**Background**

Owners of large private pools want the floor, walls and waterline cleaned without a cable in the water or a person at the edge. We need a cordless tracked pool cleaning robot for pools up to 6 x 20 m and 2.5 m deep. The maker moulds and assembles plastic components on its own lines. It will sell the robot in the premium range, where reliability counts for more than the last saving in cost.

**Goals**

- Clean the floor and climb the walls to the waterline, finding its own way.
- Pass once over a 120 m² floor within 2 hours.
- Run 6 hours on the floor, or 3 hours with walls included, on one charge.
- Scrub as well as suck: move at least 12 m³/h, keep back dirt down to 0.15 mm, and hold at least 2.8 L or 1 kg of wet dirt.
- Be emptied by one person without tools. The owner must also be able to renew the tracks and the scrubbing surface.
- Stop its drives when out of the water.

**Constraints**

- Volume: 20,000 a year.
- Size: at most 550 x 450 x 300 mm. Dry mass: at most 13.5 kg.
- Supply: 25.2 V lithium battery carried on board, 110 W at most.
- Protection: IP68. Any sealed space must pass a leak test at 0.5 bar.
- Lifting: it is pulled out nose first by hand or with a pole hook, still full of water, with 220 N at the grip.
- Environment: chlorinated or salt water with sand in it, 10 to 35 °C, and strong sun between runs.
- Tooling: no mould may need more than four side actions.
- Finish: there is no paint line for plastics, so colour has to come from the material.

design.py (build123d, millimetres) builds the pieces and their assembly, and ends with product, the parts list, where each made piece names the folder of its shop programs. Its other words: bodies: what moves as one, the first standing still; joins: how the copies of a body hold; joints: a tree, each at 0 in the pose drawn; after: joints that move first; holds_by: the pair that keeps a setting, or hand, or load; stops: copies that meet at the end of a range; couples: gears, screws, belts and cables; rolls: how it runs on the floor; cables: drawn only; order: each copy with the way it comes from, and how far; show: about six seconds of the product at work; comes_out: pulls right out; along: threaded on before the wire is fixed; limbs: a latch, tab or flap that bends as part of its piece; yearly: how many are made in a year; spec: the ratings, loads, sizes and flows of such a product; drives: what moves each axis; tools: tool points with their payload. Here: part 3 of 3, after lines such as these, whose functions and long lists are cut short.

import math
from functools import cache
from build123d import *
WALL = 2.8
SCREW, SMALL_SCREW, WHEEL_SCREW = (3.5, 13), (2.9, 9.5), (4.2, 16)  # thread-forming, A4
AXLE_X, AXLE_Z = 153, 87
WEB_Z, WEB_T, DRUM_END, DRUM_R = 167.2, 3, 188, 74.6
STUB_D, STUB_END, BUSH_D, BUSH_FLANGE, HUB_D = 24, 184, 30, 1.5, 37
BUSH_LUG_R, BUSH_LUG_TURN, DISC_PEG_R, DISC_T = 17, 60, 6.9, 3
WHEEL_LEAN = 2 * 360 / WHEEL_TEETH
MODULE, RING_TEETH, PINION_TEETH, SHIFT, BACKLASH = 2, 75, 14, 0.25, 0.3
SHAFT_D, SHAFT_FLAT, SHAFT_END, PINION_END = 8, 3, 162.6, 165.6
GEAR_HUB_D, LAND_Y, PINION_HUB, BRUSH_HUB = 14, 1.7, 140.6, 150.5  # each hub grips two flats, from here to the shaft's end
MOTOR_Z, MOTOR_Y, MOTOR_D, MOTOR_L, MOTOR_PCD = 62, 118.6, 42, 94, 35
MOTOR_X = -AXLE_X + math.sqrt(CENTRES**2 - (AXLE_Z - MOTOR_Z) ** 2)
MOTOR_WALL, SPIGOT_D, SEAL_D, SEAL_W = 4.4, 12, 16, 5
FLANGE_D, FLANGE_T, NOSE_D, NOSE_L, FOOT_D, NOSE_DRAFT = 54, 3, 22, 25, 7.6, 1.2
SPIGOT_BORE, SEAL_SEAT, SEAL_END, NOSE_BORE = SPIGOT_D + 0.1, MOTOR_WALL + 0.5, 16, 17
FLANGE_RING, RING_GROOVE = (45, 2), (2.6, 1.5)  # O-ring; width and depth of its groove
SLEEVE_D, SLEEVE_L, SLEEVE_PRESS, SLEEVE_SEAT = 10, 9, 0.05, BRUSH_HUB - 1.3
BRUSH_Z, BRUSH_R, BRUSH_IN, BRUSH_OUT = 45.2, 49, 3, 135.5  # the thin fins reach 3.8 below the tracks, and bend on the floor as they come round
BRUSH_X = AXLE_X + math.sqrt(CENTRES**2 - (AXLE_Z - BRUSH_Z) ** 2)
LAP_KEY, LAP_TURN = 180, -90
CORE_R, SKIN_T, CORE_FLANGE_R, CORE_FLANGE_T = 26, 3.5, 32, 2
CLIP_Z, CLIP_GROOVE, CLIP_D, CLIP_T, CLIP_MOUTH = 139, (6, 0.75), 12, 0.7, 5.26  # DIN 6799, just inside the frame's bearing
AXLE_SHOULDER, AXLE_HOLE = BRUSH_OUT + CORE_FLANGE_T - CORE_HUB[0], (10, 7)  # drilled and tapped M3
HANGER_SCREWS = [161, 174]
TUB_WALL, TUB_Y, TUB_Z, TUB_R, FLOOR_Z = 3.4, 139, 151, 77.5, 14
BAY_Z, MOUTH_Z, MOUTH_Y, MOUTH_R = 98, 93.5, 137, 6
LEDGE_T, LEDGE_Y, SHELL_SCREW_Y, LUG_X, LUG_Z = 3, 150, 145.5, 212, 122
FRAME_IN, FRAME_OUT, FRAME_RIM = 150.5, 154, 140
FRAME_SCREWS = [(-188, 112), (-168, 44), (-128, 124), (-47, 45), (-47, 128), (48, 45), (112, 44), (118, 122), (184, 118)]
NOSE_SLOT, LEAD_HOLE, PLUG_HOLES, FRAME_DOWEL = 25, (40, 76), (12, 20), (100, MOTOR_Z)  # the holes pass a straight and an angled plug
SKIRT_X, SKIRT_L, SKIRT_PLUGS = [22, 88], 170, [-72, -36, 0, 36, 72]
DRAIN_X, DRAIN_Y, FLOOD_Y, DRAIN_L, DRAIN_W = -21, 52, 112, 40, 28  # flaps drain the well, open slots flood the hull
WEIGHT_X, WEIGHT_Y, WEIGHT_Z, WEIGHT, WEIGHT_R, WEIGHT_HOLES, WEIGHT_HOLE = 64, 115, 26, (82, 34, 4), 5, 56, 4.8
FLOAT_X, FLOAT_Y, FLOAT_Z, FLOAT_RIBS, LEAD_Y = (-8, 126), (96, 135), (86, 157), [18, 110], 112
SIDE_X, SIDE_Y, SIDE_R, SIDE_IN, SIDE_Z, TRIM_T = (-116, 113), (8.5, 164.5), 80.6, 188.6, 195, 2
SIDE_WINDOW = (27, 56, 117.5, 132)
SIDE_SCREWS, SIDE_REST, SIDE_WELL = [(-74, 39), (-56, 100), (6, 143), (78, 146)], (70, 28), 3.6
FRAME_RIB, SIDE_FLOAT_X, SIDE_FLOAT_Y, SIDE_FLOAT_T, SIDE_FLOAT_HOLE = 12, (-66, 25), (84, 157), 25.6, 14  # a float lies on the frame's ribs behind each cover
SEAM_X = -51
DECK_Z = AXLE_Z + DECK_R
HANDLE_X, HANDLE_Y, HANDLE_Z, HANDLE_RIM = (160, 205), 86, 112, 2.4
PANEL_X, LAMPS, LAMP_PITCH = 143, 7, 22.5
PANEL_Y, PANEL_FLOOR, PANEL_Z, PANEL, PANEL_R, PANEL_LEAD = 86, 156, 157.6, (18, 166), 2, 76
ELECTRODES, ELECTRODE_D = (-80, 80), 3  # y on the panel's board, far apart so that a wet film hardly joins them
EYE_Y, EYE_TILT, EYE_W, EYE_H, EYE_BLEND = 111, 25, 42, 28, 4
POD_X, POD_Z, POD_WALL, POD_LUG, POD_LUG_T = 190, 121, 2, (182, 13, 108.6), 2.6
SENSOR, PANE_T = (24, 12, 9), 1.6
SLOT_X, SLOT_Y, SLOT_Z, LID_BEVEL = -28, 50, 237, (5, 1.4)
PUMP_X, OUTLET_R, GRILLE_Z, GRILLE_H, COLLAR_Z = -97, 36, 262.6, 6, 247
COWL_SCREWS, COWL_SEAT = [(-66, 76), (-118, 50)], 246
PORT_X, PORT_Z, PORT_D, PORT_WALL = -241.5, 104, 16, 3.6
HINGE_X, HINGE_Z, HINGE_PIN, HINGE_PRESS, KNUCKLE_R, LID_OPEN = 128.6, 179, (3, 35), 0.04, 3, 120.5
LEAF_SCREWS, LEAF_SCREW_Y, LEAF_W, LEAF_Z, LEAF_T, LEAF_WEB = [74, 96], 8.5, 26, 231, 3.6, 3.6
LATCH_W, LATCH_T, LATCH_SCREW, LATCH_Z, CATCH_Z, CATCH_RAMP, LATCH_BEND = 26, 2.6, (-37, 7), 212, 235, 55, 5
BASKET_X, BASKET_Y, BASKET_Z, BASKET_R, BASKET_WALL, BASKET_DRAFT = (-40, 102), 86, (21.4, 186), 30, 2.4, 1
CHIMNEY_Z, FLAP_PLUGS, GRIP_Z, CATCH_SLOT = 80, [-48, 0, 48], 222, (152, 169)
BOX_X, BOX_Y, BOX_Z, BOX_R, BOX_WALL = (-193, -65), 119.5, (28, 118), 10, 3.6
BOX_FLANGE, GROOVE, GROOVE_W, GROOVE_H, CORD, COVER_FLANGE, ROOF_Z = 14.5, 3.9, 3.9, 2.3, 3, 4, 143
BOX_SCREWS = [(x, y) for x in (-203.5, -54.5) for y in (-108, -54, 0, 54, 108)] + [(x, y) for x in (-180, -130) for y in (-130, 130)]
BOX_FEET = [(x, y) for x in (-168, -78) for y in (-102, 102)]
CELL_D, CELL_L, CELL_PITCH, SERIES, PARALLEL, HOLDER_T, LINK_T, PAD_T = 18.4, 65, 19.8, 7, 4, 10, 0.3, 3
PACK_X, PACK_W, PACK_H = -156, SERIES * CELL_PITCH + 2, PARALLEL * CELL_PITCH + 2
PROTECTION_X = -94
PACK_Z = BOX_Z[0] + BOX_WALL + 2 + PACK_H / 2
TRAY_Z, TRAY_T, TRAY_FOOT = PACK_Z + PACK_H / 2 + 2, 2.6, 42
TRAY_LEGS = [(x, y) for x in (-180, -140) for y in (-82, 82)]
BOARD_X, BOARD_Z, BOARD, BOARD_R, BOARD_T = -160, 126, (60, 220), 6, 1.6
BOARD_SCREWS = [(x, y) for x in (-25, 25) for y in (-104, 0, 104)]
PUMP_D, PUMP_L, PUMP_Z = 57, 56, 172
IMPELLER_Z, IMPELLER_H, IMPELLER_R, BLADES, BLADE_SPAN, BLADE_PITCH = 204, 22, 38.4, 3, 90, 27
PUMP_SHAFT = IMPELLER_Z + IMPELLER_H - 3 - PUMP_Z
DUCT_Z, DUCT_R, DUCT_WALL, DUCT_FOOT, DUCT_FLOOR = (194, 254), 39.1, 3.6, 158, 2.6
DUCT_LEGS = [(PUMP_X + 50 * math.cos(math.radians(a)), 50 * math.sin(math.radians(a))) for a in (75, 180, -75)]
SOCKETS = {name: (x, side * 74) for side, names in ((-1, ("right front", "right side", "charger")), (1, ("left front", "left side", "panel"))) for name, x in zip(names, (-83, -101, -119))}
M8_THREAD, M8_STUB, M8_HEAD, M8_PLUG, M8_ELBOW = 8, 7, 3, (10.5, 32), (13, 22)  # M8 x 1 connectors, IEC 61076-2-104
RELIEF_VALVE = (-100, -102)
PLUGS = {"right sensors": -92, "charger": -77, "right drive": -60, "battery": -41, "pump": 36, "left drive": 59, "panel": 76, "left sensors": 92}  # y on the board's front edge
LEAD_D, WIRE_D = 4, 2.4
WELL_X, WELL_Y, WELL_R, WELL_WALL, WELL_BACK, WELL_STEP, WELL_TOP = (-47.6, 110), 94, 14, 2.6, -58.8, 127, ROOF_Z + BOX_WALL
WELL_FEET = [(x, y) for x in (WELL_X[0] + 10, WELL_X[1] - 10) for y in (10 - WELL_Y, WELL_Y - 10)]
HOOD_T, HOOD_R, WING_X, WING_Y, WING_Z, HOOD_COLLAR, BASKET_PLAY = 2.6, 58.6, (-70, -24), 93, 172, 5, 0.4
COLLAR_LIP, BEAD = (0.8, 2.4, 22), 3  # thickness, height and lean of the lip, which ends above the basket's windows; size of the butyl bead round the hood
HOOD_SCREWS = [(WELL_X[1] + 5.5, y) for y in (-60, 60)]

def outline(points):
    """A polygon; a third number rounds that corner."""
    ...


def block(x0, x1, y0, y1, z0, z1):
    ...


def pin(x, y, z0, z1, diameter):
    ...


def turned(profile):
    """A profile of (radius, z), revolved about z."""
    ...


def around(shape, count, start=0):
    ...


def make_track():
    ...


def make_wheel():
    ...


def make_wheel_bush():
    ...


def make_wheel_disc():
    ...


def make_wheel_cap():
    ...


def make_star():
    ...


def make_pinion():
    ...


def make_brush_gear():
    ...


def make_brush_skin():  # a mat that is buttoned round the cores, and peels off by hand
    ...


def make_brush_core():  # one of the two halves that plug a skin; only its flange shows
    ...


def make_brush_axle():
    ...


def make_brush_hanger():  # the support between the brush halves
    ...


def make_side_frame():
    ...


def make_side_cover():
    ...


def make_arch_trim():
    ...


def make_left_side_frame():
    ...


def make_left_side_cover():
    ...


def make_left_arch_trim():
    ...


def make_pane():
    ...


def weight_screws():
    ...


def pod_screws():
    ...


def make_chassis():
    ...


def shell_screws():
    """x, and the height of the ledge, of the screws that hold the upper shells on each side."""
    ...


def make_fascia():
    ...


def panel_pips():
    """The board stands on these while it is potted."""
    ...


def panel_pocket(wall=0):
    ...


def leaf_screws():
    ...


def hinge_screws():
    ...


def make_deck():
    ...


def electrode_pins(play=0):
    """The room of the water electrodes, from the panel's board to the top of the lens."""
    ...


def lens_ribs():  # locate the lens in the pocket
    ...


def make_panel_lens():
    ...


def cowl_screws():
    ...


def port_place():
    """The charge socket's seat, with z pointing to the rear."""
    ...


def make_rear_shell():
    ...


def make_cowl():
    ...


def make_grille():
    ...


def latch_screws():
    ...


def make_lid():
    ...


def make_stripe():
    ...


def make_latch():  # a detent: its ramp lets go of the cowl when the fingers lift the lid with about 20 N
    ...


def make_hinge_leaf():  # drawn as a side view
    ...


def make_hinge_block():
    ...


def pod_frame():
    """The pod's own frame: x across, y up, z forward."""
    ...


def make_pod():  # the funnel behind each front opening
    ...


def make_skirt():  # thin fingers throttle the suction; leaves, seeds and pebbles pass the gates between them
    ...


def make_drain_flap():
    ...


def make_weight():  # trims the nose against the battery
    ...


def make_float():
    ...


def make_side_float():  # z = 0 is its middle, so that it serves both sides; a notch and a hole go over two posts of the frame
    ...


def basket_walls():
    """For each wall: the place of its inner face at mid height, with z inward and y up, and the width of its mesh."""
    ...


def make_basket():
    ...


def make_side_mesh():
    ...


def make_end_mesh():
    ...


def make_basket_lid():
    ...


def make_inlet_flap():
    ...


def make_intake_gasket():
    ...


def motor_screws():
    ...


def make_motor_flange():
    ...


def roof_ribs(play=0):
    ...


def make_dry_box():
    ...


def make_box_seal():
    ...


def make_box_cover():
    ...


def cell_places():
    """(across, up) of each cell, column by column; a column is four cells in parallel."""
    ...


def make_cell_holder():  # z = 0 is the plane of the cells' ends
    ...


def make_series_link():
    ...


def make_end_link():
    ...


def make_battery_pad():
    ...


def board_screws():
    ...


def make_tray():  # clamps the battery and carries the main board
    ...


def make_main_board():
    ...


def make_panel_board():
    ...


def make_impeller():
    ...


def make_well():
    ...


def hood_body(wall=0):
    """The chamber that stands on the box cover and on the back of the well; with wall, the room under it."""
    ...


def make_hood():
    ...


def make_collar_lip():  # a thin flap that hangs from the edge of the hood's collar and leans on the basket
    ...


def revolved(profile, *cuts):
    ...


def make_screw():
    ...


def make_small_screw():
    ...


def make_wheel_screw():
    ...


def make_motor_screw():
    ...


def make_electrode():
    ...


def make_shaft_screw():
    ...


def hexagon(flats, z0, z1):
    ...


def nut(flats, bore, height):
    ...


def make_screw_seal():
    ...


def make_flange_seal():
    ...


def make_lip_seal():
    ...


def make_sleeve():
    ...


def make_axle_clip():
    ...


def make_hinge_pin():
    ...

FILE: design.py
def motor_case(steps, holes):
    """A motor with its face on z = 0; steps are (length, diameter) behind the face."""
    profile, z = [(SHAFT_D / 2 + 0.05, 2), (SPIGOT_D / 2, 2), (SPIGOT_D / 2, 0)], 0
    for length, across_it in steps:
        profile += [(across_it / 2 - 0.5, z), (across_it / 2, z - 0.5), (across_it / 2, z - length + 0.5), (across_it / 2 - 0.5, z - length)]
        z -= length
    profile = [p for k, p in enumerate(profile) if p not in profile[:k]]
    return revolved(profile + [(0, z), (0, -14.1), (SHAFT_D / 2 + 0.05, -14.1)], *(pin(x, y, -8, 0, 4) for x, y in holes))


def motor_shaft(end, flat, flats):
    radius = SHAFT_D / 2
    return revolved([(0, -14), (radius, -14), (radius, end - 0.6), (radius - 0.4, end), (1.5, end), (1.5, end - 8), (0, end - 8)], *around(block(SHAFT_FLAT, 5, -5, 5, end - flat, end), flats))


def make_drive_motor():
    return motor_case([(40, MOTOR_D), (MOTOR_L - 48, MOTOR_D - 0.4), (8, MOTOR_D - 3)], motor_screws())


def make_drive_shaft():
    return motor_shaft(SHAFT_END - MOTOR_Y, SHAFT_END - PINION_HUB + 0.5, 2)


def make_pump_motor():
    return motor_case([(10, PUMP_D), (PUMP_L - 20, PUMP_D - 1), (10, PUMP_D - 0.2)], motor_screws())


def make_pump_shaft():
    return motor_shaft(PUMP_SHAFT, IMPELLER_H - 5, 1)


def make_cell():
    radius = CELL_D / 2
    return revolved([(0, 0), (radius - 0.4, 0), (radius, 0.5), (radius, CELL_L - 1.7), (radius - 0.4, CELL_L - 1.2), (3.3, CELL_L - 1.2), (3.3, CELL_L), (0, CELL_L)])


def make_protection_board():
    with BuildPart() as module:
        Box(62, 44, 1.6, align=(Align.CENTER, Align.CENTER, Align.MIN))
        add([block(-24, 24, -19, 6, 1.6, 5.5), block(-12, 12, 12, 19, 1.6, 7)])
    return module.part


def make_relief_valve():
    with BuildPart() as valve:
        with BuildSketch(Plane.XZ):
            add(outline([(0, -1), (3.5, -1), (3.5, -9), (6, -9), (6, 4), (8, 4), (8, 11, 2), (0, 11)]))
        revolve(axis=Axis.Z)
        add(hexagon(17, 0, 4))
    return valve.part


def make_valve_nut():
    return nut(17, 12, 4)


def make_socket():
    radius, top = M8_THREAD / 2, M8_HEAD + M8_STUB
    with BuildPart() as socket:
        with BuildSketch(Plane.XZ):
            add(outline([(0, -11), (3, -11), (3, -8.5), (radius, -8.5), (radius, top), (2.8, top), (2.8, M8_HEAD), (0, M8_HEAD)]))
        revolve(axis=Axis.Z)
        add(hexagon(11, 0, M8_HEAD))
    return socket.part


def make_socket_nut():
    return nut(11, M8_THREAD, 3)


def plug_body(tail):
    """A knurled coupling nut, with its mouth on z = 0, and the moulding behind it."""
    return revolved([(0, M8_STUB - 1), (M8_THREAD / 2, M8_STUB - 1), (M8_THREAD / 2, 0), (M8_PLUG[0] / 2, 0), (M8_PLUG[0] / 2, 8), (4.4, 8), *tail])


def make_plug():
    return plug_body([(4.4, 22), (3.2, 24), (2.8, M8_PLUG[1]), (0, M8_PLUG[1])])


def make_angled_plug():
    height, reach = M8_ELBOW
    with BuildPart() as plug:
        add(plug_body([(4.4, height + 4.4, 2), (0, height + 4.4)]))
        add(turned([(0, 0), (4, 0), (4, reach - 8), (2.8, reach), (0, reach)]).moved(Pos(0, 0, height) * Rot(90, 0, 0)))
    return plug.part


def make_potting():
    with BuildPart() as resin:
        add(panel_pocket() & block(0, 300, -200, 200, 0, DECK_Z))
        add([make_panel_board().moved(Pos(PANEL_X, 0, PANEL_Z)), *panel_pips(), *lens_ribs(), *electrode_pins()], mode=Mode.SUBTRACT)
    return resin.part


def make_slit_cord():  # lies over the slit between box cover and well, from wall to wall of the hood
    slit, half = WELL_BACK - WELL_WALL, WING_Y - HOOD_T
    with BuildPart() as cord:
        add(block(slit - 1.5, slit + 2, -half, half, WELL_TOP, WELL_TOP + 2.6))
    return cord.part


def make_hood_cord():  # pressed into the corner round the hood's foot, and over the ribs of the box cover
    with BuildPart() as cord:
        add([block(PUMP_X - HOOD_R - 5, WELL_BACK - WELL_WALL - 0.6, -100, 100, WELL_TOP, WELL_TOP + BEAD), *roof_ribs(BEAD)])
        add(hood_body(-BEAD), mode=Mode.INTERSECT)
        add([hood_body(), *roof_ribs()], mode=Mode.SUBTRACT)
    return cord.part


def make_range_sensor():
    with BuildPart() as sensor:
        Box(*SENSOR, align=(Align.CENTER, Align.CENTER, Align.MAX))
        with GridLocations(10, 0, 2, 1):
            Hole(3, 1)
        add(pin(0, 0, -SENSOR[2], -SENSOR[2] - M8_STUB, M8_THREAD) - pin(0, 0, -SENSOR[2], -SENSOR[2] - M8_STUB, 5.6))
    return sensor.part


def make_charge_socket():
    radius = PORT_D / 2
    with BuildPart() as socket:
        with BuildSketch(Plane.XZ):
            add(outline([(0, -16), (radius - 1.5, -16), (radius - 1.5, -9), (radius, -9), (radius, 0), (radius + 3, 0), (radius + 3, 1.5), (radius, 1.5), (radius, 4.5), (radius - 2, 4.5), (radius - 2, -5), (0, -5)]))
        revolve(axis=Axis.Z)
        add(around(pin(2.5, 0, -5, 2, 1.5), 2))
    return socket.part


def make_charge_nut():
    return nut(19, PORT_D, 3)


def make_charge_cap():
    radius = PORT_D / 2
    return revolved([(0, 4.5), (radius - 0.1, 4.5), (radius - 0.1, 1.5), (radius + 2.5, 1.5), (radius + 2.5, 6, 1), (0, 6)])


# ---- Places

RIGHT, LEFT = -1, 1
SIDES = (RIGHT, LEFT)


def outboard(side, x=0, z=0, out=0, turn=0):
    """The place of a piece of the running gear: its axis through (x, z), its z pointing outward."""
    return Rot(0, 0, 180 * (side == LEFT)) * Plane.XZ.location * Pos(-side * x, z, out) * Rot(0, 0, turn)


def wheel_turn(side, x):
    return 90 + math.copysign(WHEEL_LEAN, side * x)


def in_mesh(side, wheel_x, x, z, near=0):
    """The turn, close to near, at which a pinion at (x, z) meshes with a wheel's ring gear."""
    toward, tooth = math.degrees(math.atan2(z - AXLE_Z, -side * (x - wheel_x))), 360 / PINION_TEETH
    turn = toward + (wheel_turn(side, wheel_x) - toward) * RING_TEETH / PINION_TEETH
    return turn + tooth * round((near - turn) / tooth)


def down(x, y, z):
    """The seat of a screw that is driven upward."""
    return Pos(x, y, z) * Rot(180, 0, 0)


def pack_end(way):
    return Plane((PACK_X + way * CELL_L / 2, 0, PACK_Z), x_dir=(0, way, 0), z_dir=(way, 0, 0)).location


AXLES = [(side, x) for side in SIDES for x in (AXLE_X, -AXLE_X)]
WHEELS = [outboard(side, x, AXLE_Z, 0, wheel_turn(side, x)) for side, x in AXLES]
MOTORS = [outboard(side, MOTOR_X, MOTOR_Z) for side in SIDES]
PINIONS = [outboard(side, MOTOR_X, MOTOR_Z, 0, in_mesh(side, -AXLE_X, MOTOR_X, MOTOR_Z)) for side in SIDES]
BRUSHES = [outboard(side, BRUSH_X, BRUSH_Z, 0, in_mesh(side, AXLE_X, BRUSH_X, BRUSH_Z, LAP_TURN - LAP_KEY)) for side in SIDES]
SIDE_EYES = [outboard(side, sum(SIDE_WINDOW[:2]) / 2, sum(SIDE_WINDOW[2:]) / 2) for side in SIDES]
PODS = [Pos(0, (side - 1) * EYE_Y) * pod_frame() for side in SIDES]
PUMP = Pos(PUMP_X, 0)
FLANGES = [motor * Pos(0, 0, MOTOR_Y) for motor in MOTORS] + [PUMP * Pos(0, 0, PUMP_Z)]
MOTOR_SEATS = [flange * Pos(x, y, MOTOR_WALL + FLANGE_T) for flange in FLANGES for x, y in motor_screws()]
ELECTRODE_SEATS = [Pos(PANEL_X, y, PANEL_Z + BOARD_T) for y in ELECTRODES]
SOCKET_SEATS = {name: Pos(x, y, ROOF_Z + BOX_WALL) for name, (x, y) in SOCKETS.items()}
SENSOR_SEATS = [seat for name, seat in SOCKET_SEATS.items() if name not in ("charger", "panel")]
SENSORS = [place * Pos(0, 0, SENSOR[2] + 1) for place in PODS] + [place * Pos(0, 0, SIDE_Z - WALL) for place in SIDE_EYES]
ON_SOCKET, UNDER_SOCKET, ON_SENSOR = Pos(0, 0, M8_HEAD + 1), down(0, 0, -BOX_WALL), Pos(0, 0, -SENSOR[2] - 1) * Rot(0, 180, 0)
CELLS = [Pos(0, y, z) * pack_end(-1 if k // PARALLEL % 2 == 0 else 1) * Rot(180, 0, 0) for k, (y, z) in enumerate(cell_places())]
LINK_COLUMNS = [0, 2, 4]  # the first column of each series link, seen from its own end of the pack


if __name__ == "__main__":
    screw, small_screw, motor_screw, shaft_screw = make_screw(), make_small_screw(), make_motor_screw(), make_shaft_screw()
    track, wheel, bush, keeper, cap, star, pinion = make_track(), make_wheel(), make_wheel_bush(), make_wheel_disc(), make_wheel_cap(), make_star(), make_pinion()
    skin, core, axle, sleeve, pod, pane, sensor = make_brush_skin(), make_brush_core(), make_brush_axle(), make_sleeve(), make_pod(), make_pane(), make_range_sensor()
    skirt, flap, weight, foam, side_mesh, end_mesh = make_skirt(), make_drain_flap(), make_weight(), make_float(), make_side_mesh(), make_end_mesh()
    motor, shaft, flange, flange_seal, lip_seal, screw_seal = make_drive_motor(), make_drive_shaft(), make_motor_flange(), make_flange_seal(), make_lip_seal(), make_screw_seal()
    brush_gear, socket, socket_nut, plug, angled_plug = make_brush_gear(), make_socket(), make_socket_nut(), make_plug(), make_angled_plug()
    cell, holder, series_link, end_link, pad = make_cell(), make_cell_holder(), make_series_link(), make_end_link(), make_battery_pad()
    wheel_screw, electrode, clip, side_foam = make_wheel_screw(), make_electrode(), make_axle_clip(), make_side_float()
    assembly = Compound(children=[
        Pos() * make_chassis(),  # Chassis-1
        *[Pos(x, 0) * Rot(0, 0, turn) * skirt for x, turn in zip(SKIRT_X, (180, 0))],  # Skirt
        *[Pos(0, side * DRAIN_Y) * flap for side in SIDES],  # Drain flap
        Pos() * make_intake_gasket(),  # Intake gasket-1
        *[Pos(WEIGHT_X, side * WEIGHT_Y, WEIGHT_Z) * weight for side in SIDES],  # Trim weight
        *[Pos(x, side * y, WEIGHT_Z + WEIGHT[2]) * screw for side in SIDES for x, y in weight_screws()],  # Weight screw
        *[Pos(sum(FLOAT_X) / 2, side * sum(FLOAT_Y) / 2, FLOAT_Z[0]) * foam for side in SIDES],  # Float
        Pos() * make_deck(),  # Deck-1
        Pos() * make_fascia(),  # Fascia-1
        Pos() * make_rear_shell(),  # Rear shell-1
        *[down(x, side * SHELL_SCREW_Y, z - LEDGE_T) * screw for side in SIDES for x, z in shell_screws()],  # Shell screw
        Pos() * make_cowl(),  # Pump cowl-1
        *[down(x, y, COWL_SEAT - WALL) * screw for x, y in cowl_screws()],  # Cowl screw
        PUMP * make_grille(),  # Outlet grille-1
        Pos() * make_panel_lens(),  # Panel lens-1
        Pos(PANEL_X, 0, PANEL_Z) * make_panel_board(),  # Panel board-1
        Pos() * make_potting(),  # Potting-1
        port_place() * make_charge_socket(),  # Charge socket-1
        port_place() * Pos(0, 0, -PORT_WALL - 3) * make_charge_nut(),  # Charge socket nut-1
        port_place() * make_charge_cap(),  # Charge socket cap-1
        *[place * pod for place in PODS],  # Sensor pod
        *[Pos(x, y + (side - 1) * EYE_Y, POD_LUG[2] + POD_LUG_T) * small_screw for side in SIDES for x, y in pod_screws()],  # Pod screw
        *[place * sensor for place in SENSORS],  # Range sensor
        *[place * ON_SENSOR * plug for place in SENSORS[:2]],  # Sensor plug
        *[place * ON_SENSOR * angled_plug for place in SENSORS[2:]],  # Angled plug
        *[place * Pos(0, 0, SENSOR[2] + 1 + POD_WALL) * pane for place in PODS],  # Sensor window

        *[place * Pos(0, 0, SIDE_Z) * pane for place in SIDE_EYES],  # Sensor window
        Pos() * make_lid(),  # Lid-1
        Pos() * make_stripe(),  # Lid stripe-1
        Pos() * make_latch(),  # Latch-1
        *[down(x, y, LATCH_Z - LATCH_T) * small_screw for x, y in latch_screws()],  # Latch screw
        outboard(RIGHT) * make_hinge_leaf(),  # Hinge leaf-1
        *[down(x, y, LEAF_Z - LEAF_T) * small_screw for x, y in leaf_screws()],  # Leaf screw
        Pos() * make_hinge_block(),  # Hinge block-1
        *[Pos(x, y, HINGE_Z + KNUCKLE_R) * small_screw for x, y in hinge_screws()],  # Hinge screw
        outboard(RIGHT, HINGE_X, HINGE_Z, -HINGE_PIN[1] / 2) * make_hinge_pin(),  # Hinge pin-1
        Pos() * make_basket(),  # Basket-1
        *[place * side_mesh for place, _ in basket_walls()[:2]],  # Side mesh
        *[place * end_mesh for place, _ in basket_walls()[2:]],  # End mesh
        Pos() * make_inlet_flap(),  # Inlet flap-1
        Pos() * make_basket_lid(),  # Basket lid-1
        outboard(RIGHT) * make_side_frame(),  # Right side frame-1
        outboard(LEFT) * make_left_side_frame(),  # Left side frame-1
        *[outboard(side, x, z, FRAME_OUT) * screw for side in SIDES for x, z in FRAME_SCREWS],  # Frame screw
        *[outboard(side, BRUSH_X, BRUSH_Z, SLEEVE_SEAT) * sleeve for side in SIDES],  # Shaft bush
        *[outboard(RIGHT, out=-side * (FRAME_OUT + FRAME_RIB + SIDE_FLOAT_T / 2)) * side_foam for side in SIDES],  # Side float
        outboard(RIGHT) * make_side_cover(),  # Right side cover-1
        outboard(LEFT) * make_left_side_cover(),  # Left side cover-1
        *[outboard(side, x, z, SIDE_Z - SIDE_WELL) * screw for side in SIDES for x, z in SIDE_SCREWS],  # Side cover screw
        outboard(RIGHT) * make_arch_trim(),  # Right arch trim-1
        outboard(LEFT) * make_left_arch_trim(),  # Left arch trim-1
        *[outboard(side) * track for side in SIDES],  # Track
        *[place * wheel for place in WHEELS],  # Wheel
        *[place * cap for place in WHEELS],  # Wheel cap
        *[place * star for place in WHEELS],  # Wheel trim
        *[outboard(side, x, AXLE_Z, 0, 90 + side * (90 - BUSH_LUG_TURN)) * bush for side, x in AXLES],  # Wheel bush
        *[outboard(side, x, AXLE_Z) * keeper for side, x in AXLES],  # Wheel disc
        *[outboard(side, x, AXLE_Z, STUB_END + DISC_T) * wheel_screw for side, x in AXLES],  # Wheel screw
        *[place * pinion for place in PINIONS],  # Pinion
        *[place * brush_gear for place in BRUSHES],  # Brush gear
        *[place * Pos(0, 0, PINION_END) * shaft_screw for place in PINIONS + BRUSHES],  # Shaft screw
        *[place * skin for place in BRUSHES],  # Brush skin
        *[place * end * core for place in BRUSHES for end in (Pos(0, 0, BRUSH_IN), down(0, 0, BRUSH_OUT + CORE_FLANGE_T))],  # Brush core
        *[place * axle for place in BRUSHES],  # Brush axle
        *[place * Pos(0, 0, CLIP_Z) * clip for place in BRUSHES],  # Axle clip
        outboard(RIGHT) * make_brush_hanger(),  # Brush hanger-1
        *[Pos(x, 0, BAY_Z + TUB_WALL) * small_screw for x in HANGER_SCREWS],  # Hanger screw
        Pos() * make_dry_box(),  # Dry box-1
        *[down(x, y, FLOOR_Z) * screw for x, y in BOX_FEET],  # Foot screw
        Pos() * make_box_seal(),  # Box seal-1
        Pos() * make_box_cover(),  # Box cover-1
        *[Pos(x, y, BOX_Z[1] + COVER_FLANGE) * screw for x, y in BOX_SCREWS],  # Box screw
        *[place * Pos(0, 0, MOTOR_Y) * motor for place in MOTORS],  # Drive motor
        *[place * Pos(0, 0, MOTOR_Y) * shaft for place in PINIONS],  # Drive motor shaft
        PUMP * Pos(0, 0, PUMP_Z) * make_pump_motor(),  # Pump motor-1
        PUMP * Pos(0, 0, PUMP_Z) * make_pump_shaft(),  # Pump motor shaft-1
        *[place * flange for place in FLANGES],  # Motor flange
        *[place * Pos(0, 0, MOTOR_WALL - RING_GROOVE[1] + FLANGE_RING[1] / 2) * flange_seal for place in FLANGES],  # Flange seal
        *[place * motor_screw for place in MOTOR_SEATS],  # Motor screw
        *[place * Pos(0, 0, -0.4) * screw_seal for place in MOTOR_SEATS],  # Screw seal
        *[place * Pos(0, 0, SEAL_SEAT + k * SEAL_W) * lip_seal for place in FLANGES for k in range(2)],  # Lip seal
        PUMP * make_impeller(),  # Impeller-1
        PUMP * Pos(0, 0, IMPELLER_Z + IMPELLER_H) * shaft_screw,  # Shaft screw-5
        Pos() * make_well(),  # Filter well-1
        *[down(x, y, FLOOR_Z) * screw for x, y in WELL_FEET],  # Well screw
        Pos() * make_hood(),  # Pump hood-1
        Pos() * make_collar_lip(),  # Collar lip-1
        Pos() * make_slit_cord(),  # Slit cord-1
        Pos() * make_hood_cord(),  # Hood cord-1
        *[Pos(x, y, DUCT_FOOT + DUCT_FLOOR) * screw for x, y in DUCT_LEGS],  # Hood screw
        *[Pos(x, y, WELL_TOP + HOOD_T) * screw for x, y in HOOD_SCREWS],  # Hood screw
        *[place * socket for place in SENSOR_SEATS],  # Sensor socket
        *[place * UNDER_SOCKET * socket_nut for place in SENSOR_SEATS],  # Sensor socket nut
        *[place * ON_SOCKET * plug for place in SENSOR_SEATS],  # Sensor plug
        SOCKET_SEATS["panel"] * make_socket(),  # Panel socket-1
        SOCKET_SEATS["panel"] * UNDER_SOCKET * make_socket_nut(),  # Panel socket nut-1
        SOCKET_SEATS["panel"] * ON_SOCKET * make_plug(),  # Panel plug-1
        SOCKET_SEATS["charger"] * make_socket(),  # Supply socket-1
        SOCKET_SEATS["charger"] * UNDER_SOCKET * make_socket_nut(),  # Supply socket nut-1
        SOCKET_SEATS["charger"] * ON_SOCKET * make_plug(),  # Supply plug-1
        Pos(*RELIEF_VALVE, ROOF_Z + BOX_WALL) * make_relief_valve(),  # Relief valve-1
        down(*RELIEF_VALVE, ROOF_Z) * make_valve_nut(),  # Relief valve nut-1
        *[place * electrode for place in ELECTRODE_SEATS],  # Water electrode
        *[place * cell for place in CELLS],  # Cell
        *[pack_end(way) * holder for way in (1, -1)],  # Cell holder
        *[pack_end(way) * Pos((column + 0.5 - (SERIES - 1) / 2) * CELL_PITCH, 0) * series_link for way in (1, -1) for column in LINK_COLUMNS],  # Series link
        *[pack_end(way) * Pos((SERIES - 1) / 2 * CELL_PITCH, 0) * end_link for way in (1, -1)],  # End link
        *[Pos(PACK_X, 0, z) * pad for z in (BOX_Z[0] + BOX_WALL, TRAY_Z - PAD_T)],  # Battery pad
        Pos(PROTECTION_X, 0, BOX_Z[0] + BOX_WALL) * Rot(0, 0, 90) * make_protection_board(),  # Protection board-1
        Pos() * make_tray(),  # Board tray-1
        *[Pos(x, y, TRAY_FOOT + TRAY_T) * screw for x, y in TRAY_LEGS],  # Tray screw
        Pos(BOARD_X, 0, BOARD_Z) * make_main_board(),  # Main board-1
        *[Pos(x, y, BOARD_Z + BOARD_T) * small_screw for x, y in board_screws()],  # Board screw
    ])


# ---- Product

def copies(name, *numbers):
    """Copies by number; one number n alone means all from 1 to n."""
    return [f"{name}-{k}" for k in (range(1, numbers[0] + 1) if len(numbers) == 1 else numbers)]


def made(folder, material, finish, **more):
    return {"folder": folder, "material": material, "finish": finish, **more}


def bought(name, material, finish, grams, **more):
    return {"bought": name, "material": material, "finish": finish, "grams": grams, **more}


def thread(male, d, pitch, start, end, x=0, y=0):
    return {"male": male, "d": d, "pitch": pitch, "from": [x, y, start], "to": [x, y, end]}


def put(names, way=None, travel=40, **more):
    names = [names] if isinstance(names, str) else names
    return {"put": names, **({"from": list(way), "travel": travel} if way else {}), **more}


def lead(diameter, finish, *corners):
    """A cable on the hull along these corners, bent round each at 3.2 diameters or what the legs allow."""
    points = [Vector(*corner) for corner in corners]
    ways = [(b - a).normalized() for a, b in zip(points, points[1:])]
    through = [(points[0], ways[0])]
    for corner, before, after in zip(points[1:], ways, ways[1:]):
        setback = 3.2 * diameter * math.tan(math.radians(before.get_angle(after)) / 2)
        through += [(corner - before * setback, before), (corner + after * setback, after)]
    through.append((points[-1], ways[-1]))
    spots = [through[0]] + [(p, way) for (last, _), (p, way) in zip(through, through[1:]) if (p - last).dot(way) > 0.5]
    return {"d": diameter, "finish": finish, "through": [["hull", [round(v, 1) for v in p], [round(v, 3) for v in way]] for p, way in spots]}


def at_plug(name, run=26):
    """The last two corners of a lead that ends in a plug on the main board."""
    edge, z = BOARD_X + BOARD[0] / 2, BOARD_Z + BOARD_T + 3
    return (edge + run, PLUGS[name], z), (edge - 1, PLUGS[name], z)


def pigtail(name, plug, depth, reach):
    """The wires from a socket in the cover to the main board. They hang in a loop, which lets the cover stand 100 above the box while they are plugged."""
    x, y = SOCKETS[name]
    out = math.copysign(reach, y)
    return lead(WIRE_D, "grey rubber", (x, y, ROOF_Z - 7), (x, y, depth), (x, out, depth), (x, out, BOARD_Z - 4), *at_plug(plug, 18))


def off_plug(name, height):
    """The first two corners of a lead that is plugged into the cover."""
    return (*SOCKETS[name], ROOF_Z + BOX_WALL + M8_HEAD + M8_PLUG[1]), (*SOCKETS[name], height)


def sensor_leads(side):
    """Two leads with a plug at each end, which are laid in the notches of the chassis before the floats go in."""
    (x, z), eye_x, eye_z = LEAD_HOLE, sum(SIDE_WINDOW[:2]) / 2, sum(SIDE_WINDOW[2:]) / 2
    near, far, elbow = LEAD_Y - 2.5, LEAD_Y + 2.5, SIDE_Z - WALL - SENSOR[2] - 1 - M8_ELBOW[0]
    front = [(-58, 88, 197), (-26, 101, 176), (-20, near, 140), (-20, near, z), (134, near, z), (134, EYE_Y, POD_Z), (POD_X - M8_PLUG[1] + 1, EYE_Y, POD_Z)]
    flank = [(-66, 88, 204), (-40, 99, 178), (-34, far, 140), (-34, far, z), (x, far, z), (x, elbow + 6, z), (eye_x, elbow, eye_z - M8_ELBOW[1] - 8), (eye_x, elbow, eye_z - M8_ELBOW[1] + 1)]
    return [lead(LEAD_D, "black rubber", *off_plug(f"{NAMES[side]} {name}", way[0][2]), *[(x, side * y, z) for x, y, z in way]) for name, way in (("front", front), ("side", flank))]


UP, DOWN, AHEAD, ASTERN = (0, 0, 1), (0, 0, -1), (1, 0, 0), (-1, 0, 0)
BLACK, MATT, BLUE, GREY, RUBBER = "#0b0b0d plastic", "#17171a plastic", "#0b84b8 plastic", "#3a3d42 plastic", "#1c1c1e rubber"
TAPPING, SMALL_TAPPING, WHEEL_TAPPING = ({"bought": f"TAPPING {d}x{length}", "material": "stainless steel 316", "finish": "stainless steel"} for d, length in (SCREW, SMALL_SCREW, WHEEL_SCREW))
DRIVE_MOTOR = "brushless planetary gear motor 42 mm, 24 V, 30:1, 115 rpm, 0.9 N m, 0.8 A, 3.3 V Hall sensors, stainless shaft 8 x 44 with two flats, on two ball bearings"
PUMP_MOTOR = "brushless motor 57 mm, 24 V, 75 W, 2800 rpm, 0.2 N m, 3.1 A, 3.3 V Hall sensors, stainless shaft 8 x 51"
VALVE = "pressure relief valve M12 x 1.5, opens outward at 0.2 bar, bore 7, nylon, IP68, with sealing ring and locknut"
SOCKET = "IP68 charge socket M16 moulded on its lead, 2 gold-plated pins, 30 V 5 A, with nut and cap"
CONNECTORS = {"Sensor": "4 pins, 3 A", "Panel": "6 pins, 1.5 A", "Supply": "3 pins, 3 A"}
GEAR_RATIO = RING_TEETH / PINION_TEETH
NAMES = {RIGHT: "right", LEFT: "left"}


def connector(use, pins):
    """A socket with its nut, and the plug that goes on it."""
    socket = f"IP68 bulkhead socket M8 x 1, {pins}, nylon, with sealing ring, locknut and potted wires"
    return {f"{use} socket": bought(socket, "PA6", "black plastic", 3, threads=[thread(True, M8_THREAD, 0.5, 0, -8.5), thread(True, M8_THREAD, 1, M8_HEAD, M8_HEAD + M8_STUB)]),
            f"{use} socket nut": bought(socket, "PA6", "black plastic", 0.3, threads=[thread(False, M8_THREAD, 0.5, 0, 3)]), f"{use} plug": cable_plug("straight", pins)}


def cable_plug(form, pins):
    return bought(f"IP68 {form} plug M8 x 1, {pins}, moulded on its lead", "PA6", "black plastic", 4, threads=[thread(False, M8_THREAD, 1, 0, M8_STUB - 1)])


def side_steps(side):
    """The running gear of one side, from the hull outward."""
    n, name, out = (side == LEFT) + 1, NAMES[side].capitalize(), (0, side, 0)
    pair = lambda piece: copies(piece, 2 * n - 1, 2 * n)
    mine = lambda piece, count: copies(piece, *range((n - 1) * count + 1, n * count + 1))
    return [{"group": f"{name} brush", "steps": [put(f"Brush skin-{n}"), put(f"Brush core-{2 * n - 1}", (0, -side, 0), 80), put(f"Brush core-{2 * n}", out, 80), put(f"Brush axle-{n}", out, 150),
                                                  put(f"Axle clip-{n}", [round(-v, 3) for v in BRUSHES[n - 1].x_axis.direction], 15)]},
            put(f"@{name} brush", out, 170),
            {"group": f"{name} frame", "steps": [put(f"{name} side frame-1"), put(f"Shaft bush-{n}", out, 50)]},
            put(f"@{name} frame", out), put(mine("Frame screw", len(FRAME_SCREWS)), out, 50), put([f"Pinion-{n}", f"Brush gear-{n}"], out), put(copies("Shaft screw", n, n + 2), out),
            put(pair("Wheel bush"), out), put(pair("Wheel"), out), put(pair("Wheel disc"), out), put(pair("Wheel screw"), out), put(f"Track-{n}", out, 50), put(f"Side float-{n}", out),
            {"group": f"{name} cover", "steps": [put(f"{name} side cover-1"), put(f"Range sensor-{n + 2}", (0, -side, 0)), put(f"Angled plug-{n}", (0, -side, 0)), put(f"Sensor window-{n + 2}", out)]},
            put(f"@{name} cover", out), put(mine("Side cover screw", len(SIDE_SCREWS)), out), put(f"{name} arch trim-1", out), put(pair("Wheel cap"), out), put(pair("Wheel trim"), out)]


def flange_steps(n, out):
    """The flange of a motor that stands in its place, with its seals and screws."""
    four = range(4 * n - 3, 4 * n + 1)
    return [{"group": f"flange {n}", "steps": [put(f"Motor flange-{n}"), put(f"Lip seal-{2 * n - 1}", out), put(f"Lip seal-{2 * n}", out)]},
            put(f"Flange seal-{n}", out, 60), put(f"@flange {n}", out, 60), put(copies("Screw seal", *four), out, 60), put(copies("Motor screw", *four), out, 60)]


def motor_steps(side):
    n = (side == LEFT) + 1
    return [put([f"Drive motor-{n}", f"Drive motor shaft-{n}"], path=[[0, -side * 46, 0], [0, 0, 90]]), *flange_steps(n, (0, side, 0))]


def link_welds():
    """Each link with the cells under it."""
    cells = lambda way, column: copies("Cell", *(PARALLEL * (column if way > 0 else SERIES - 1 - column) + k + 1 for k in range(PARALLEL)))
    series = [(f"Series link-{k + 1}", cells(way, column) + cells(way, column + 1)) for k, (way, column) in enumerate((way, column) for way in (1, -1) for column in LINK_COLUMNS)]
    return [[plate, cell, "weld"] for plate, under_it in series + [(f"End link-{k + 1}", cells(way, SERIES - 1)) for k, way in enumerate((1, -1))] for cell in under_it]


def wheel_body(k):
    return [f"{piece}-{k}" for piece in ("Wheel", "Wheel cap", "Wheel trim")]


def hinge(name, moves, x, y, z, axis=(0, 1, 0), **more):
    return {"name": name, "type": "hinge", "on": "hull", "moves": moves, "at": [x, y, z], "axis": list(axis), **more}


product = {
    "name": "Cordless tracked pool cleaning robot",
    "yearly": 20000,
    "pieces": {
        "Chassis": made("chassis", "PP-GF30", MATT),
        "Right side frame": made("right_side_frame", "PP-GF30", MATT),
        "Left side frame": made("left_side_frame", "PP-GF30", MATT),
        "Deck": made("deck", "ASA", BLACK),
        "Fascia": made("fascia", "ASA", BLACK),
        "Rear shell": made("rear_shell", "ASA", BLACK),
        "Pump cowl": made("pump_cowl", "ASA", BLACK),
        "Outlet grille": made("outlet_grille", "ASA", BLACK),
        "Lid": made("lid", "ASA", BLACK),
        "Lid stripe": made("lid_stripe", "ASA", BLUE),
        "Latch": made("latch", "acetal (POM)", MATT),
        "Hinge leaf": made("hinge_leaf", "PA6-GF30", MATT),
        "Hinge block": made("hinge_block", "acetal (POM)", MATT),
        "Panel lens": made("panel_lens", "PC", "#1a1f2b plastic"),
        "Sensor pod": made("sensor_pod", "PC", BLACK),
        "Sensor window": made("sensor_window", "PC", "#120a10 plastic"),
        "Right side cover": made("right_side_cover", "ASA", BLACK),
        "Left side cover": made("left_side_cover", "ASA", BLACK),
        "Right arch trim": made("right_arch_trim", "ASA", BLUE),
        "Left arch trim": made("left_arch_trim", "ASA", BLUE),
        "Track": made("track", "TPU", RUBBER),  # polyether, 90 Shore A; it runs round both wheels, but is listed with the hull
        "Wheel": made("wheel", "acetal (POM)", MATT),
        "Wheel cap": made("wheel_cap", "ASA", BLACK),
        "Wheel trim": made("wheel_trim", "ASA", BLUE),
        "Wheel bush": made("wheel_bush", "HDPE", "white plastic"),  # does not swell under water
        "Wheel disc": made("wheel_disc", "PP-GF30", GREY),
        "Pinion": made("pinion", "PA6-GF30", GREY),
        "Brush gear": made("brush_gear", "PA6-GF30", GREY),
        "Brush skin": made("brush_skin", "rubber EPDM", "#111113 rubber"),  # 45 Shore A; the mat is pressed as it lies round the cores
        "Brush core": made("brush_core", "ABS", BLACK),
        "Brush axle": made("brush_axle", "stainless steel 316", "stainless steel", threads=[thread(False, 3, 0.5, SHAFT_END, SHAFT_END - AXLE_HOLE[1])]),
        "Brush hanger": made("brush_hanger", "acetal (POM)", MATT),
        "Skirt": made("skirt", "rubber EPDM", RUBBER),
        "Drain flap": made("drain_flap", "rubber EPDM", RUBBER),
        "Intake gasket": made("intake_gasket", "foam", "#2a2a2a foam"),
        "Trim weight": made("trim_weight", "stainless steel 316", "stainless steel"),
        "Float": made("float", "foam", "white foam"),  # closed-cell
        "Side float": made("side_float", "foam", "#2a2a2a foam"),  # closed-cell
        "Basket": made("basket", "PP", "white plastic"),
        "Basket lid": made("basket_lid", "PP", "white plastic"),
        "Inlet flap": made("inlet_flap", "silicone", RUBBER),
        "Dry box": made("dry_box", "PC-ABS V0", GREY),
        "Box cover": made("box_cover", "PC-ABS V0", GREY),
        "Motor flange": made("motor_flange", "aluminium A380", "black paint"),  # bare, with thermal paste, where it meets the motor
        "Box seal": made("box_seal", "silicone", "#c8501e rubber"),
        "Collar lip": made("collar_lip", "rubber EPDM", RUBBER),  # 45 Shore A
        "Slit cord": bought("butyl sealing cord 3.5 mm, 180 long", "rubber EPDM", "black rubber", 2),  # butyl, reckoned as EPDM
        "Hood cord": bought("butyl sealing cord 3.5 mm, 560 long", "rubber EPDM", "black rubber", 7),  # likewise
        "Impeller": made("impeller", "PA6-GF30", MATT),
        "Filter well": made("filter_well", "PP-GF30", MATT),
        "Pump hood": made("pump_hood", "ABS", MATT),
        "Cell holder": made("cell_holder", "PC-ABS V0", MATT),
        "Series link": made("series_link", "steel DC01", "bright steel"),  # both links come from nickel-plated strip
        "End link": made("end_link", "steel DC01", "bright steel"),
        "Battery pad": made("battery_pad", "foam", "#2a2a2a foam"),
        "Board tray": made("board_tray", "PC-ABS V0", GREY),
        "Main board": made("main_board", "FR4", "green"),
        "Panel board": made("panel_board", "FR4", "black"),
        "Side mesh": bought("woven PP filter mesh, 100 micron, 82 x 116", "PP", "#d8dad8 fabric", 1),
        "End mesh": bought("woven PP filter mesh, 100 micron, 112 x 116", "PP", "#d8dad8 fabric", 1.4),
        "Drive motor": bought(DRIVE_MOTOR, "steel", "grey zinc steel", 620, threads=[thread(False, 4, 0.7, 0, -8, x, y) for x, y in motor_screws()]),
        "Drive motor shaft": bought(DRIVE_MOTOR, "stainless steel 316", "stainless steel", 23, threads=[thread(False, 3, 0.5, SHAFT_END - MOTOR_Y, SHAFT_END - MOTOR_Y - 8)]),
        "Pump motor": bought(PUMP_MOTOR, "steel", "blackened steel", 620, threads=[thread(False, 4, 0.7, 0, -8, x, y) for x, y in motor_screws()]),
        "Pump motor shaft": bought(PUMP_MOTOR, "stainless steel 316", "stainless steel", 25, threads=[thread(False, 3, 0.5, PUMP_SHAFT, PUMP_SHAFT - 8)]),
        "Lip seal": bought("rotary shaft seal 8 x 16 x 5, type A, nbr, stainless spring", "rubber NBR", "black rubber", 1.6),
        "Screw seal": {"bought": "ORING 4x1", "material": "rubber EPDM", "finish": "black rubber"},
        "Flange seal": {"bought": f"ORING {FLANGE_RING[0]}x{FLANGE_RING[1]}", "material": "rubber EPDM", "finish": "black rubber"},
        "Shaft bush": bought("flanged plain bush 8 x 10 x 10, flange 15, plastic", "acetal (POM)", "#d8d2a8 plastic", 0.55),
        "Hinge pin": bought(f"grooved pin {HINGE_PIN[0]} x {HINGE_PIN[1]}, half-length taper grooves, ISO 8745, A4", "stainless steel 316", "stainless steel", 1.9),
        "Cell": bought("lithium-ion cell 18650, 3.6 V 3.5 Ah, nickel-plated steel can", "steel DC01", "#2f8f5b plastic", 48),
        "Protection board": bought("7S lithium protection board 25.2 V 15 A with balancing, fuse and thermistor", "FR4", "green", 32),
        "Range sensor": bought("potted IP68 infrared range sensor, 3.3 V 20 mA, I2C with a programmable, stored address, with M8 x 1 socket", "PC", "#15151a plastic", 6, threads=[thread(True, M8_THREAD, 1, -SENSOR[2], -SENSOR[2] - M8_STUB)]),
        **{name: piece for use, pins in CONNECTORS.items() for name, piece in connector(use, pins).items()},
        "Angled plug": cable_plug("angled", CONNECTORS["Sensor"]),
        "Potting": bought("clear two-part polyurethane potting resin, 16 ml", "polyurethane", "clear", 17),  # it flows round the board's parts
        "Relief valve": bought(VALVE, "PA6", "black plastic", 4, threads=[thread(True, 12, 1.5, 0, -9)]),  # the leak test is made through its hole
        "Relief valve nut": bought(VALVE, "PA6", "black plastic", 1, threads=[thread(False, 12, 1.5, 0, 4)]),
        "Charge socket": bought(SOCKET, "PA6", "black plastic", 7, threads=[thread(True, PORT_D, 1, 0, -9)]),
        "Charge socket nut": bought(SOCKET, "PA6", "black plastic", 1, threads=[thread(False, PORT_D, 1, 0, 3)]),
        "Charge socket cap": bought(SOCKET, "silicone", "black rubber", 1),
        "Motor screw": {"bought": "ISO7045 M4x14", "material": "stainless steel 316", "finish": "stainless steel"},  # with a locking patch; 1.5 N m, metal on metal
        "Water electrode": bought("electrode pin 3 x 4.4, stainless, with a tinned foot", "stainless steel 316", "stainless steel", 0.25),  # soldered to the panel's board, then potted
        "Shaft screw": {"bought": "ISO10642 M3x8", "material": "stainless steel 316", "finish": "stainless steel"},  # with a locking patch
        "Axle clip": {"bought": f"DIN6799 {CLIP_GROOVE[0]}", "material": "stainless steel 316", "finish": "stainless steel"},
        "Wheel screw": WHEEL_TAPPING,
        **{f"{use} screw": TAPPING for use in ("Weight", "Shell", "Cowl", "Frame", "Side cover", "Foot", "Box", "Well", "Hood", "Tray")},
        **{f"{use} screw": SMALL_TAPPING for use in ("Pod", "Latch", "Leaf", "Hinge", "Hanger", "Board")},
    },
    "bodies": {
        "hull": ["Chassis-1"],
        "right front wheel": wheel_body(1), "right rear wheel": wheel_body(2), "left front wheel": wheel_body(3), "left rear wheel": wheel_body(4),
        "right pinion": ["Drive motor shaft-1", "Pinion-1", "Shaft screw-1"],
        "left pinion": ["Drive motor shaft-2", "Pinion-2", "Shaft screw-2"],
        "right brush": ["Brush axle-1", "Axle clip-1", "Brush core-1", "Brush core-2", "Brush skin-1", "Brush gear-1", "Shaft screw-3"],
        "left brush": ["Brush axle-2", "Axle clip-2", "Brush core-3", "Brush core-4", "Brush skin-2", "Brush gear-2", "Shaft screw-4"],
        "impeller": ["Pump motor shaft-1", "Impeller-1", "Shaft screw-5"],
        "lid": ["Lid-1", "Lid stripe-1", "Latch-1", "Hinge leaf-1", *copies("Latch screw", 2), *copies("Leaf screw", 4)],
        "basket": ["Basket-1", "Basket lid-1", "Inlet flap-1", *copies("Side mesh", 2), *copies("End mesh", 2)],
    },
    "joins": [
        *[[copy, "Chassis-1", "snap"] for copy in copies("Skirt", 2) + copies("Drain flap", 2)],
        ["Intake gasket-1", "Chassis-1", "press"], ["Outlet grille-1", "Pump cowl-1", "snap"], ["Panel lens-1", "Deck-1", "glue"], ["Potting-1", "Deck-1", "glue"], ["Panel board-1", "Potting-1", "glue"],
        *[[copy, "Potting-1", "glue"] for copy in copies("Water electrode", 2)], ["Relief valve nut-1", "Box cover-1", "glue"],
        ["Collar lip-1", "Pump hood-1", "glue"], ["Slit cord-1", "Box cover-1", "glue"], ["Hood cord-1", "Box cover-1", "glue"],
        *[[f"Axle clip-{k}", f"Brush axle-{k}", "snap"] for k in (1, 2)],
        ["Charge socket cap-1", "Charge socket-1", "press"], ["Lid stripe-1", "Lid-1", "glue"], ["Hinge pin-1", "Hinge block-1", "press"], ["Inlet flap-1", "Basket-1", "snap"], ["Basket lid-1", "Basket-1", "snap"],
        *[[copy, "Basket-1", "weld"] for copy in copies("Side mesh", 2) + copies("End mesh", 2)],
        *[[f"{piece}-{k + 1}", seat, "glue"] for piece in ("Range sensor", "Sensor window") for k, seat in enumerate(["Sensor pod-1", "Sensor pod-2", "Right side cover-1", "Left side cover-1"])],
        *[[f"{name} arch trim-1", f"{name} side cover-1", "glue"] for name in ("Right", "Left")],  # foam tape, which peels off to bare the screws; the pegs locate
        *[[f"Wheel cap-{k}", f"Wheel-{k}", "snap"] for k in range(1, 5)], *[[f"Wheel trim-{k}", f"Wheel cap-{k}", "glue"] for k in range(1, 5)],
        *[[f"Shaft bush-{k + 1}", f"{name} side frame-1", "press"] for k, name in enumerate(("Right", "Left"))],  # each flange is shut in between its seat and a brush gear
        *[[f"Lip seal-{k}", f"Motor flange-{(k + 1) // 2}", "press"] for k in range(1, 7)],
        ["Battery pad-1", "Dry box-1", "glue"], ["Battery pad-2", "Board tray-1", "glue"], ["Protection board-1", "Dry box-1", "glue"], *link_welds(),
        *[[cell, holder, "glue"] for cell in copies("Cell", SERIES * PARALLEL) for holder in copies("Cell holder", 2)],
    ],
    "joints": [
        *[hinge(f"{name} drive", f"{name} rear wheel", -AXLE_X, side * WEB_Z, AXLE_Z) for side, name in NAMES.items()],
        *[hinge(f"{name} front axle", f"{name} front wheel", AXLE_X, side * WEB_Z, AXLE_Z) for side, name in NAMES.items()],
        *[hinge(f"{name} motor", f"{name} pinion", MOTOR_X, side * FRAME_IN, MOTOR_Z) for side, name in NAMES.items()],
        *[hinge(f"{name} brush", f"{name} brush", BRUSH_X, side * FRAME_IN, BRUSH_Z) for side, name in NAMES.items()],
        hinge("pump", "impeller", PUMP_X, 0, PUMP_Z, UP),
        hinge("lid", "lid", HINGE_X, 0, HINGE_Z, range=[0, LID_OPEN], after={"latch": LATCH_BEND}, holds_by=["Latch-1", "Pump cowl-1"]),
        {"name": "basket", "type": "slide", "on": "hull", "moves": "basket", "at": [sum(BASKET_X) / 2, 0, BASKET_Z[0]], "axis": list(UP), "range": [0, 190], "comes_out": True, "holds_by": "hand", "after": {"latch": LATCH_BEND, "lid": LID_OPEN}},
    ],
    "limbs": [{"name": "latch", "of": "Latch-1", "box": [[SEAM_X - 4, -LATCH_W, LATCH_Z + 2], [SEAM_X + 6, LATCH_W, SLOT_Z + 1]], "at": [SEAM_X + 2, 0, LATCH_Z + 2], "axis": [0, 1, 0], "range": [0, LATCH_BEND]}],
    "stops": [{"joint": "lid", "at": 0, "between": ["Lid-1", "Deck-1"]}, {"joint": "lid", "at": LID_OPEN, "between": ["Lid-1", "Deck-1"]}, {"joint": "basket", "at": 0, "between": ["Basket-1", "Chassis-1"]}],
    "couples": [couple for n, name in ((1, "right"), (2, "left")) for couple in (
        {"follows": f"{name} motor", "drive": f"{name} drive", "ratio": GEAR_RATIO, "between": [f"Pinion-{n}", f"Wheel-{2 * n}"]},
        {"follows": f"{name} front axle", "drive": f"{name} drive", "between": [f"Wheel-{2 * n - 1}", f"Wheel-{2 * n}"], "belt": f"Track-{n}"},
        {"follows": f"{name} brush", "drive": f"{name} front axle", "ratio": GEAR_RATIO, "between": [f"Brush gear-{n}", f"Wheel-{2 * n - 1}"]})],
    # 0.9 N m x 5.36 x 0.9 at each rear wheel, 11 m/min; the pump moves about 15 m3/h against 8 kPa
    "drives": [*[{"joint": f"{name} drive", "by": [f"Drive motor-{n}", f"Drive motor shaft-{n}"], "rated": 4.3, "peak": 9, "speed": 129, "brake": False} for n, name in ((1, "right"), (2, "left"))],
               {"joint": "pump", "by": ["Pump motor-1", "Pump motor shaft-1"], "rated": 0.2, "peak": 0.23, "speed": 16800, "brake": False}],
    "tools": [{"on": "Basket-1", "at": [sum(BASKET_X) / 2, 0, CHIMNEY_Z], "payload_kg": 1}],
    "rolls": {"along": list(AHEAD), "wheels": [["right drive", "Wheel-2"], ["left drive", "Wheel-4"]]},
    # Supply rails, all from the 7S4P pack of 25.2 V and 14 Ah through its protection board and the 10 A fuse of the main board:
    #   25.2 V, 4.4 A at full power: the three motor bridges; the charger feeds it with 29.4 V and 2 A through a diode
    #   3.3 V, 0.5 A from the step-down converter: controller, inertial sensor, Hall sensors, range sensors, panel and radio. The power key starts it, and the controller holds it on or drops it
    #   3.3 V standby from a linear regulator: the power key alone; switched off, the robot draws about 0.15 mA, which the pack bears for years
    # Drive motors, 0.8 A (their bridges limit them to 1.9 A), and their Hall sensors: bridges U3 and U4, plugs J3 and J4, one lead each inside the box
    # Pump motor, 3.1 A (its bridge limits it to 3.5 A, which is 2.5 A rms in each pin), and its Hall sensors: bridge U5, plug J5
    # Range sensors, two a side on one I2C bus, the front one set to address 0x10 and the side one to 0x11 before they are bonded in: plugs J7 and J8, each wired to two sensor sockets of the cover
    # Panel: plug J6 and the panel socket. A long press on the power key stops all drives; the controller passes over a touch while the guard or the water electrodes are wet
    # Charge socket: plug J2 and the supply socket. There are no brakes and no fan.
    # Water electrodes, read by the panel's board: the controller keeps the bridges off unless that board has reported water within the last 0.3 s
    # Duty: 110 W is the peak, which the controller keeps by slowing the pump; walls and floor take a mean of 75 W (4.7 h); the floor alone, with the pump at 2240 rpm, 38.4 + 12 + 2 = 52.4 W (6.7 h)
    "cables": [
        lead(WIRE_D, "red rubber", (PACK_X + CELL_L / 2, 3 * CELL_PITCH, 100), (-112, 3 * CELL_PITCH, 100), (-112, 14, 92), (-112, 14, BOX_Z[0] + 9)),
        lead(WIRE_D, "black rubber", (PACK_X - CELL_L / 2 - 1.6, -3 * CELL_PITCH, 110.5), (PACK_X - CELL_L / 2 - 1.6, -100, 108), (-116, -100, 92), (-116, -14, 92), (-112, -14, BOX_Z[0] + 9)),
        lead(WIRE_D, "white rubber", (PACK_X + CELL_L / 2, -0.5 * CELL_PITCH, 64), (-106, 0, 64), (-106, 0, BOX_Z[0] + 9)),
        lead(LEAD_D, "red rubber", (-96, -8, BOX_Z[0] + 9), (-96, -8, 101), (-112, PLUGS["battery"], 101), *at_plug("battery", 18)),
        *[lead(LEAD_D, "black rubber", (MOTOR_X, side * 29, MOTOR_Z + 19), (MOTOR_X + 4, side * 31, 97), (-102, PLUGS[f"{name} drive"], 104), *at_plug(f"{name} drive", 28)) for side, name in NAMES.items()],
        lead(LEAD_D, "black rubber", (-80, -10, PUMP_Z - PUMP_L + 0.5), (-80, -10, 62), (-80, 18, 62), (-80, 18, 102), (-108, PLUGS["pump"] + 2, 108), *at_plug("pump", 22)),  # with a service loop
        *[pigtail(f"{name} {eye}", f"{name} sensors", depth, reach) for name in NAMES.values() for eye, depth, reach in (("front", 90, 104), ("side", 90, 98))],
        pigtail("charger", "charger", 98, 94), pigtail("panel", "panel", 90, 94),
        lead(LEAD_D, "black rubber", *off_plug("charger", 197), (-148, -64, 197), (-170, -54, 164), (-212, -40, 158), (-214, -30, PORT_Z), (-210, 0, PORT_Z), (PORT_X + 16, 0, PORT_Z)),
        lead(LEAD_D, "black rubber", *off_plug("panel", 212), (-70, 76, 212), (-52, 78, 188), (-20, 92, 180), (10, 92, 153), (122, 92, 153), (127, 86, 136), (PANEL_X, PANEL_LEAD, 132), (PANEL_X, PANEL_LEAD, PANEL_Z)),
        *sensor_leads(RIGHT), *sensor_leads(LEFT),
    ],
    "order": [
        put("Chassis-1"), put(copies("Skirt", 2) + copies("Drain flap", 2), DOWN, 15), put(["Intake gasket-1", *copies("Trim weight", 2)], UP, 150), put(copies("Weight screw", 4), UP, 150),
        put(copies("Float", 2), UP, 70), put("Brush hanger-1", DOWN, 100), put(copies("Hanger screw", 2), UP, 70),
        {"group": "battery", "steps": [put("Cell holder-2"), put(copies("Cell", SERIES * PARALLEL), AHEAD, 30), put("Cell holder-1", AHEAD, 30),
                                       put([*copies("Series link", 3), "End link-1"], AHEAD, 20), put([*copies("Series link", 4, 5, 6), "End link-2"], ASTERN, 20)]},
        {"group": "tray", "steps": [put("Board tray-1"), put("Battery pad-2", DOWN, 90)]},
        {"group": "cover", "steps": [put("Box cover-1"), put(["Pump motor-1", "Pump motor shaft-1"], DOWN, 120), *flange_steps(3, UP),
                                     put([*copies("Sensor socket", 4), "Panel socket-1", "Supply socket-1"], UP, 70),
                                     put([*copies("Sensor socket nut", 4), "Panel socket nut-1", "Supply socket nut-1", "Relief valve nut-1"], DOWN)]},

        {"group": "motor box", "steps": [put("Dry box-1"), put(["Battery pad-1", "Protection board-1"], UP, 100), *motor_steps(RIGHT), *motor_steps(LEFT), put("@battery", UP, 100), put("@tray", UP, 100),
                                         put(copies("Tray screw", len(TRAY_LEGS)), UP, 110), put(["Main board-1", "Box seal-1"], UP), put(copies("Board screw", len(BOARD_SCREWS)), UP), put("@cover", UP),
                                         put(copies("Box screw", len(BOX_SCREWS)), UP, 120), put("Relief valve-1", UP, 70)]},  # the valve follows the leak test
        put("@motor box", UP, 150), put(copies("Foot screw", len(BOX_FEET)), DOWN),
        put("Filter well-1", UP, 220), put(copies("Well screw", len(WELL_FEET)), DOWN), put("Slit cord-1", UP),
        {"group": "hood", "steps": [put("Pump hood-1"), put("Collar lip-1", DOWN)]}, put("@hood", UP, 100), put(copies("Hood screw", len(DUCT_LEGS + HOOD_SCREWS)), UP, 120), put("Hood cord-1", UP),
        put("Impeller-1", UP, 70), put("Shaft screw-5", UP, 50),
        *[step for n in (1, 2) for step in ({"group": f"pod {n}", "steps": [put(f"Sensor pod-{n}"), put(f"Range sensor-{n}", ASTERN), put(f"Sensor window-{n}", AHEAD)]}, put(f"@pod {n}", UP, 60))],
        put(copies("Pod screw", 4), UP, 60), put(copies("Sensor plug", 1, 2), ASTERN, 15), put(copies("Sensor plug", 3, 4, 5, 6), UP),
        {"group": "basket", "steps": [put("Basket-1"), *[put(copy, path=[list(way), [0, 0, 170]]) for copy, way in zip(copies("Side mesh", 2) + copies("End mesh", 2), ((0, -3, 0), (0, 3, 0), (3, 0, 0), (-3, 0, 0)))],
                                      put("Inlet flap-1", UP, 120), put("Basket lid-1", UP)]},
        put("@basket", UP, 250),
        {"group": "hinge", "steps": [put("Hinge block-1"), put("Hinge leaf-1", UP), put("Hinge pin-1", (0, 1, 0))]},
        {"group": "lid", "steps": [put("Lid-1"), put("Lid stripe-1", UP), put("Latch-1", DOWN, 110), put(copies("Latch screw", 2), DOWN, 70)]},
        {"group": "deck", "steps": [put("Deck-1"), put("Panel board-1", UP, 60), put(copies("Water electrode", 2), UP, 60), put("Potting-1", in_place="poured"), put("Panel lens-1", UP, 60), put("@hinge", UP), put(copies("Hinge screw", 2), UP, 70), put("@lid", UP, 70), put(copies("Leaf screw", 4), DOWN, 130)]},
        put("@deck", UP, 160), put("Fascia-1", UP, 190), put(["Panel plug-1", "Supply plug-1"], UP),
        {"group": "rear", "steps": [put("Rear shell-1"), put("Charge socket-1", ASTERN), put("Charge socket nut-1", AHEAD, 20), put("Charge socket cap-1", ASTERN), put("Pump cowl-1", UP), put(copies("Cowl screw", 4), DOWN, 160), put("Outlet grille-1", UP)]},
        put("@rear", UP, 190), put(copies("Shell screw", 2 * len(shell_screws())), DOWN, 160), *side_steps(RIGHT), *side_steps(LEFT),
    ],
    "show": [
        {"light": True, "seconds": 0.3},
        {"move": {"roll": 420, "pump": 2880}, "seconds": 2.4, "steady": True},
        {"move": {"roll": 0, "pump": 5040}, "seconds": 1.8, "steady": True},
        {"move": {"latch": LATCH_BEND}, "seconds": 0.2},
        {"move": {"lid": LID_OPEN}, "seconds": 0.9},
        {"move": {"basket": 190}, "seconds": 0.9},
    ],
    "spec": {"size": [495, 395, 265], "grams": 12000, "volts": 25.2, "watts": 110, "ip": 68, "run_hours": 6,
             "loads": [{"on": "Deck-1", "newtons": 220, "way": list(AHEAD), "at": [HANDLE_X[1] + 5, 0, 130]}, {"in": "Dry box-1", "bar": 0.5}]},  # lifted out full of water; leak test
}
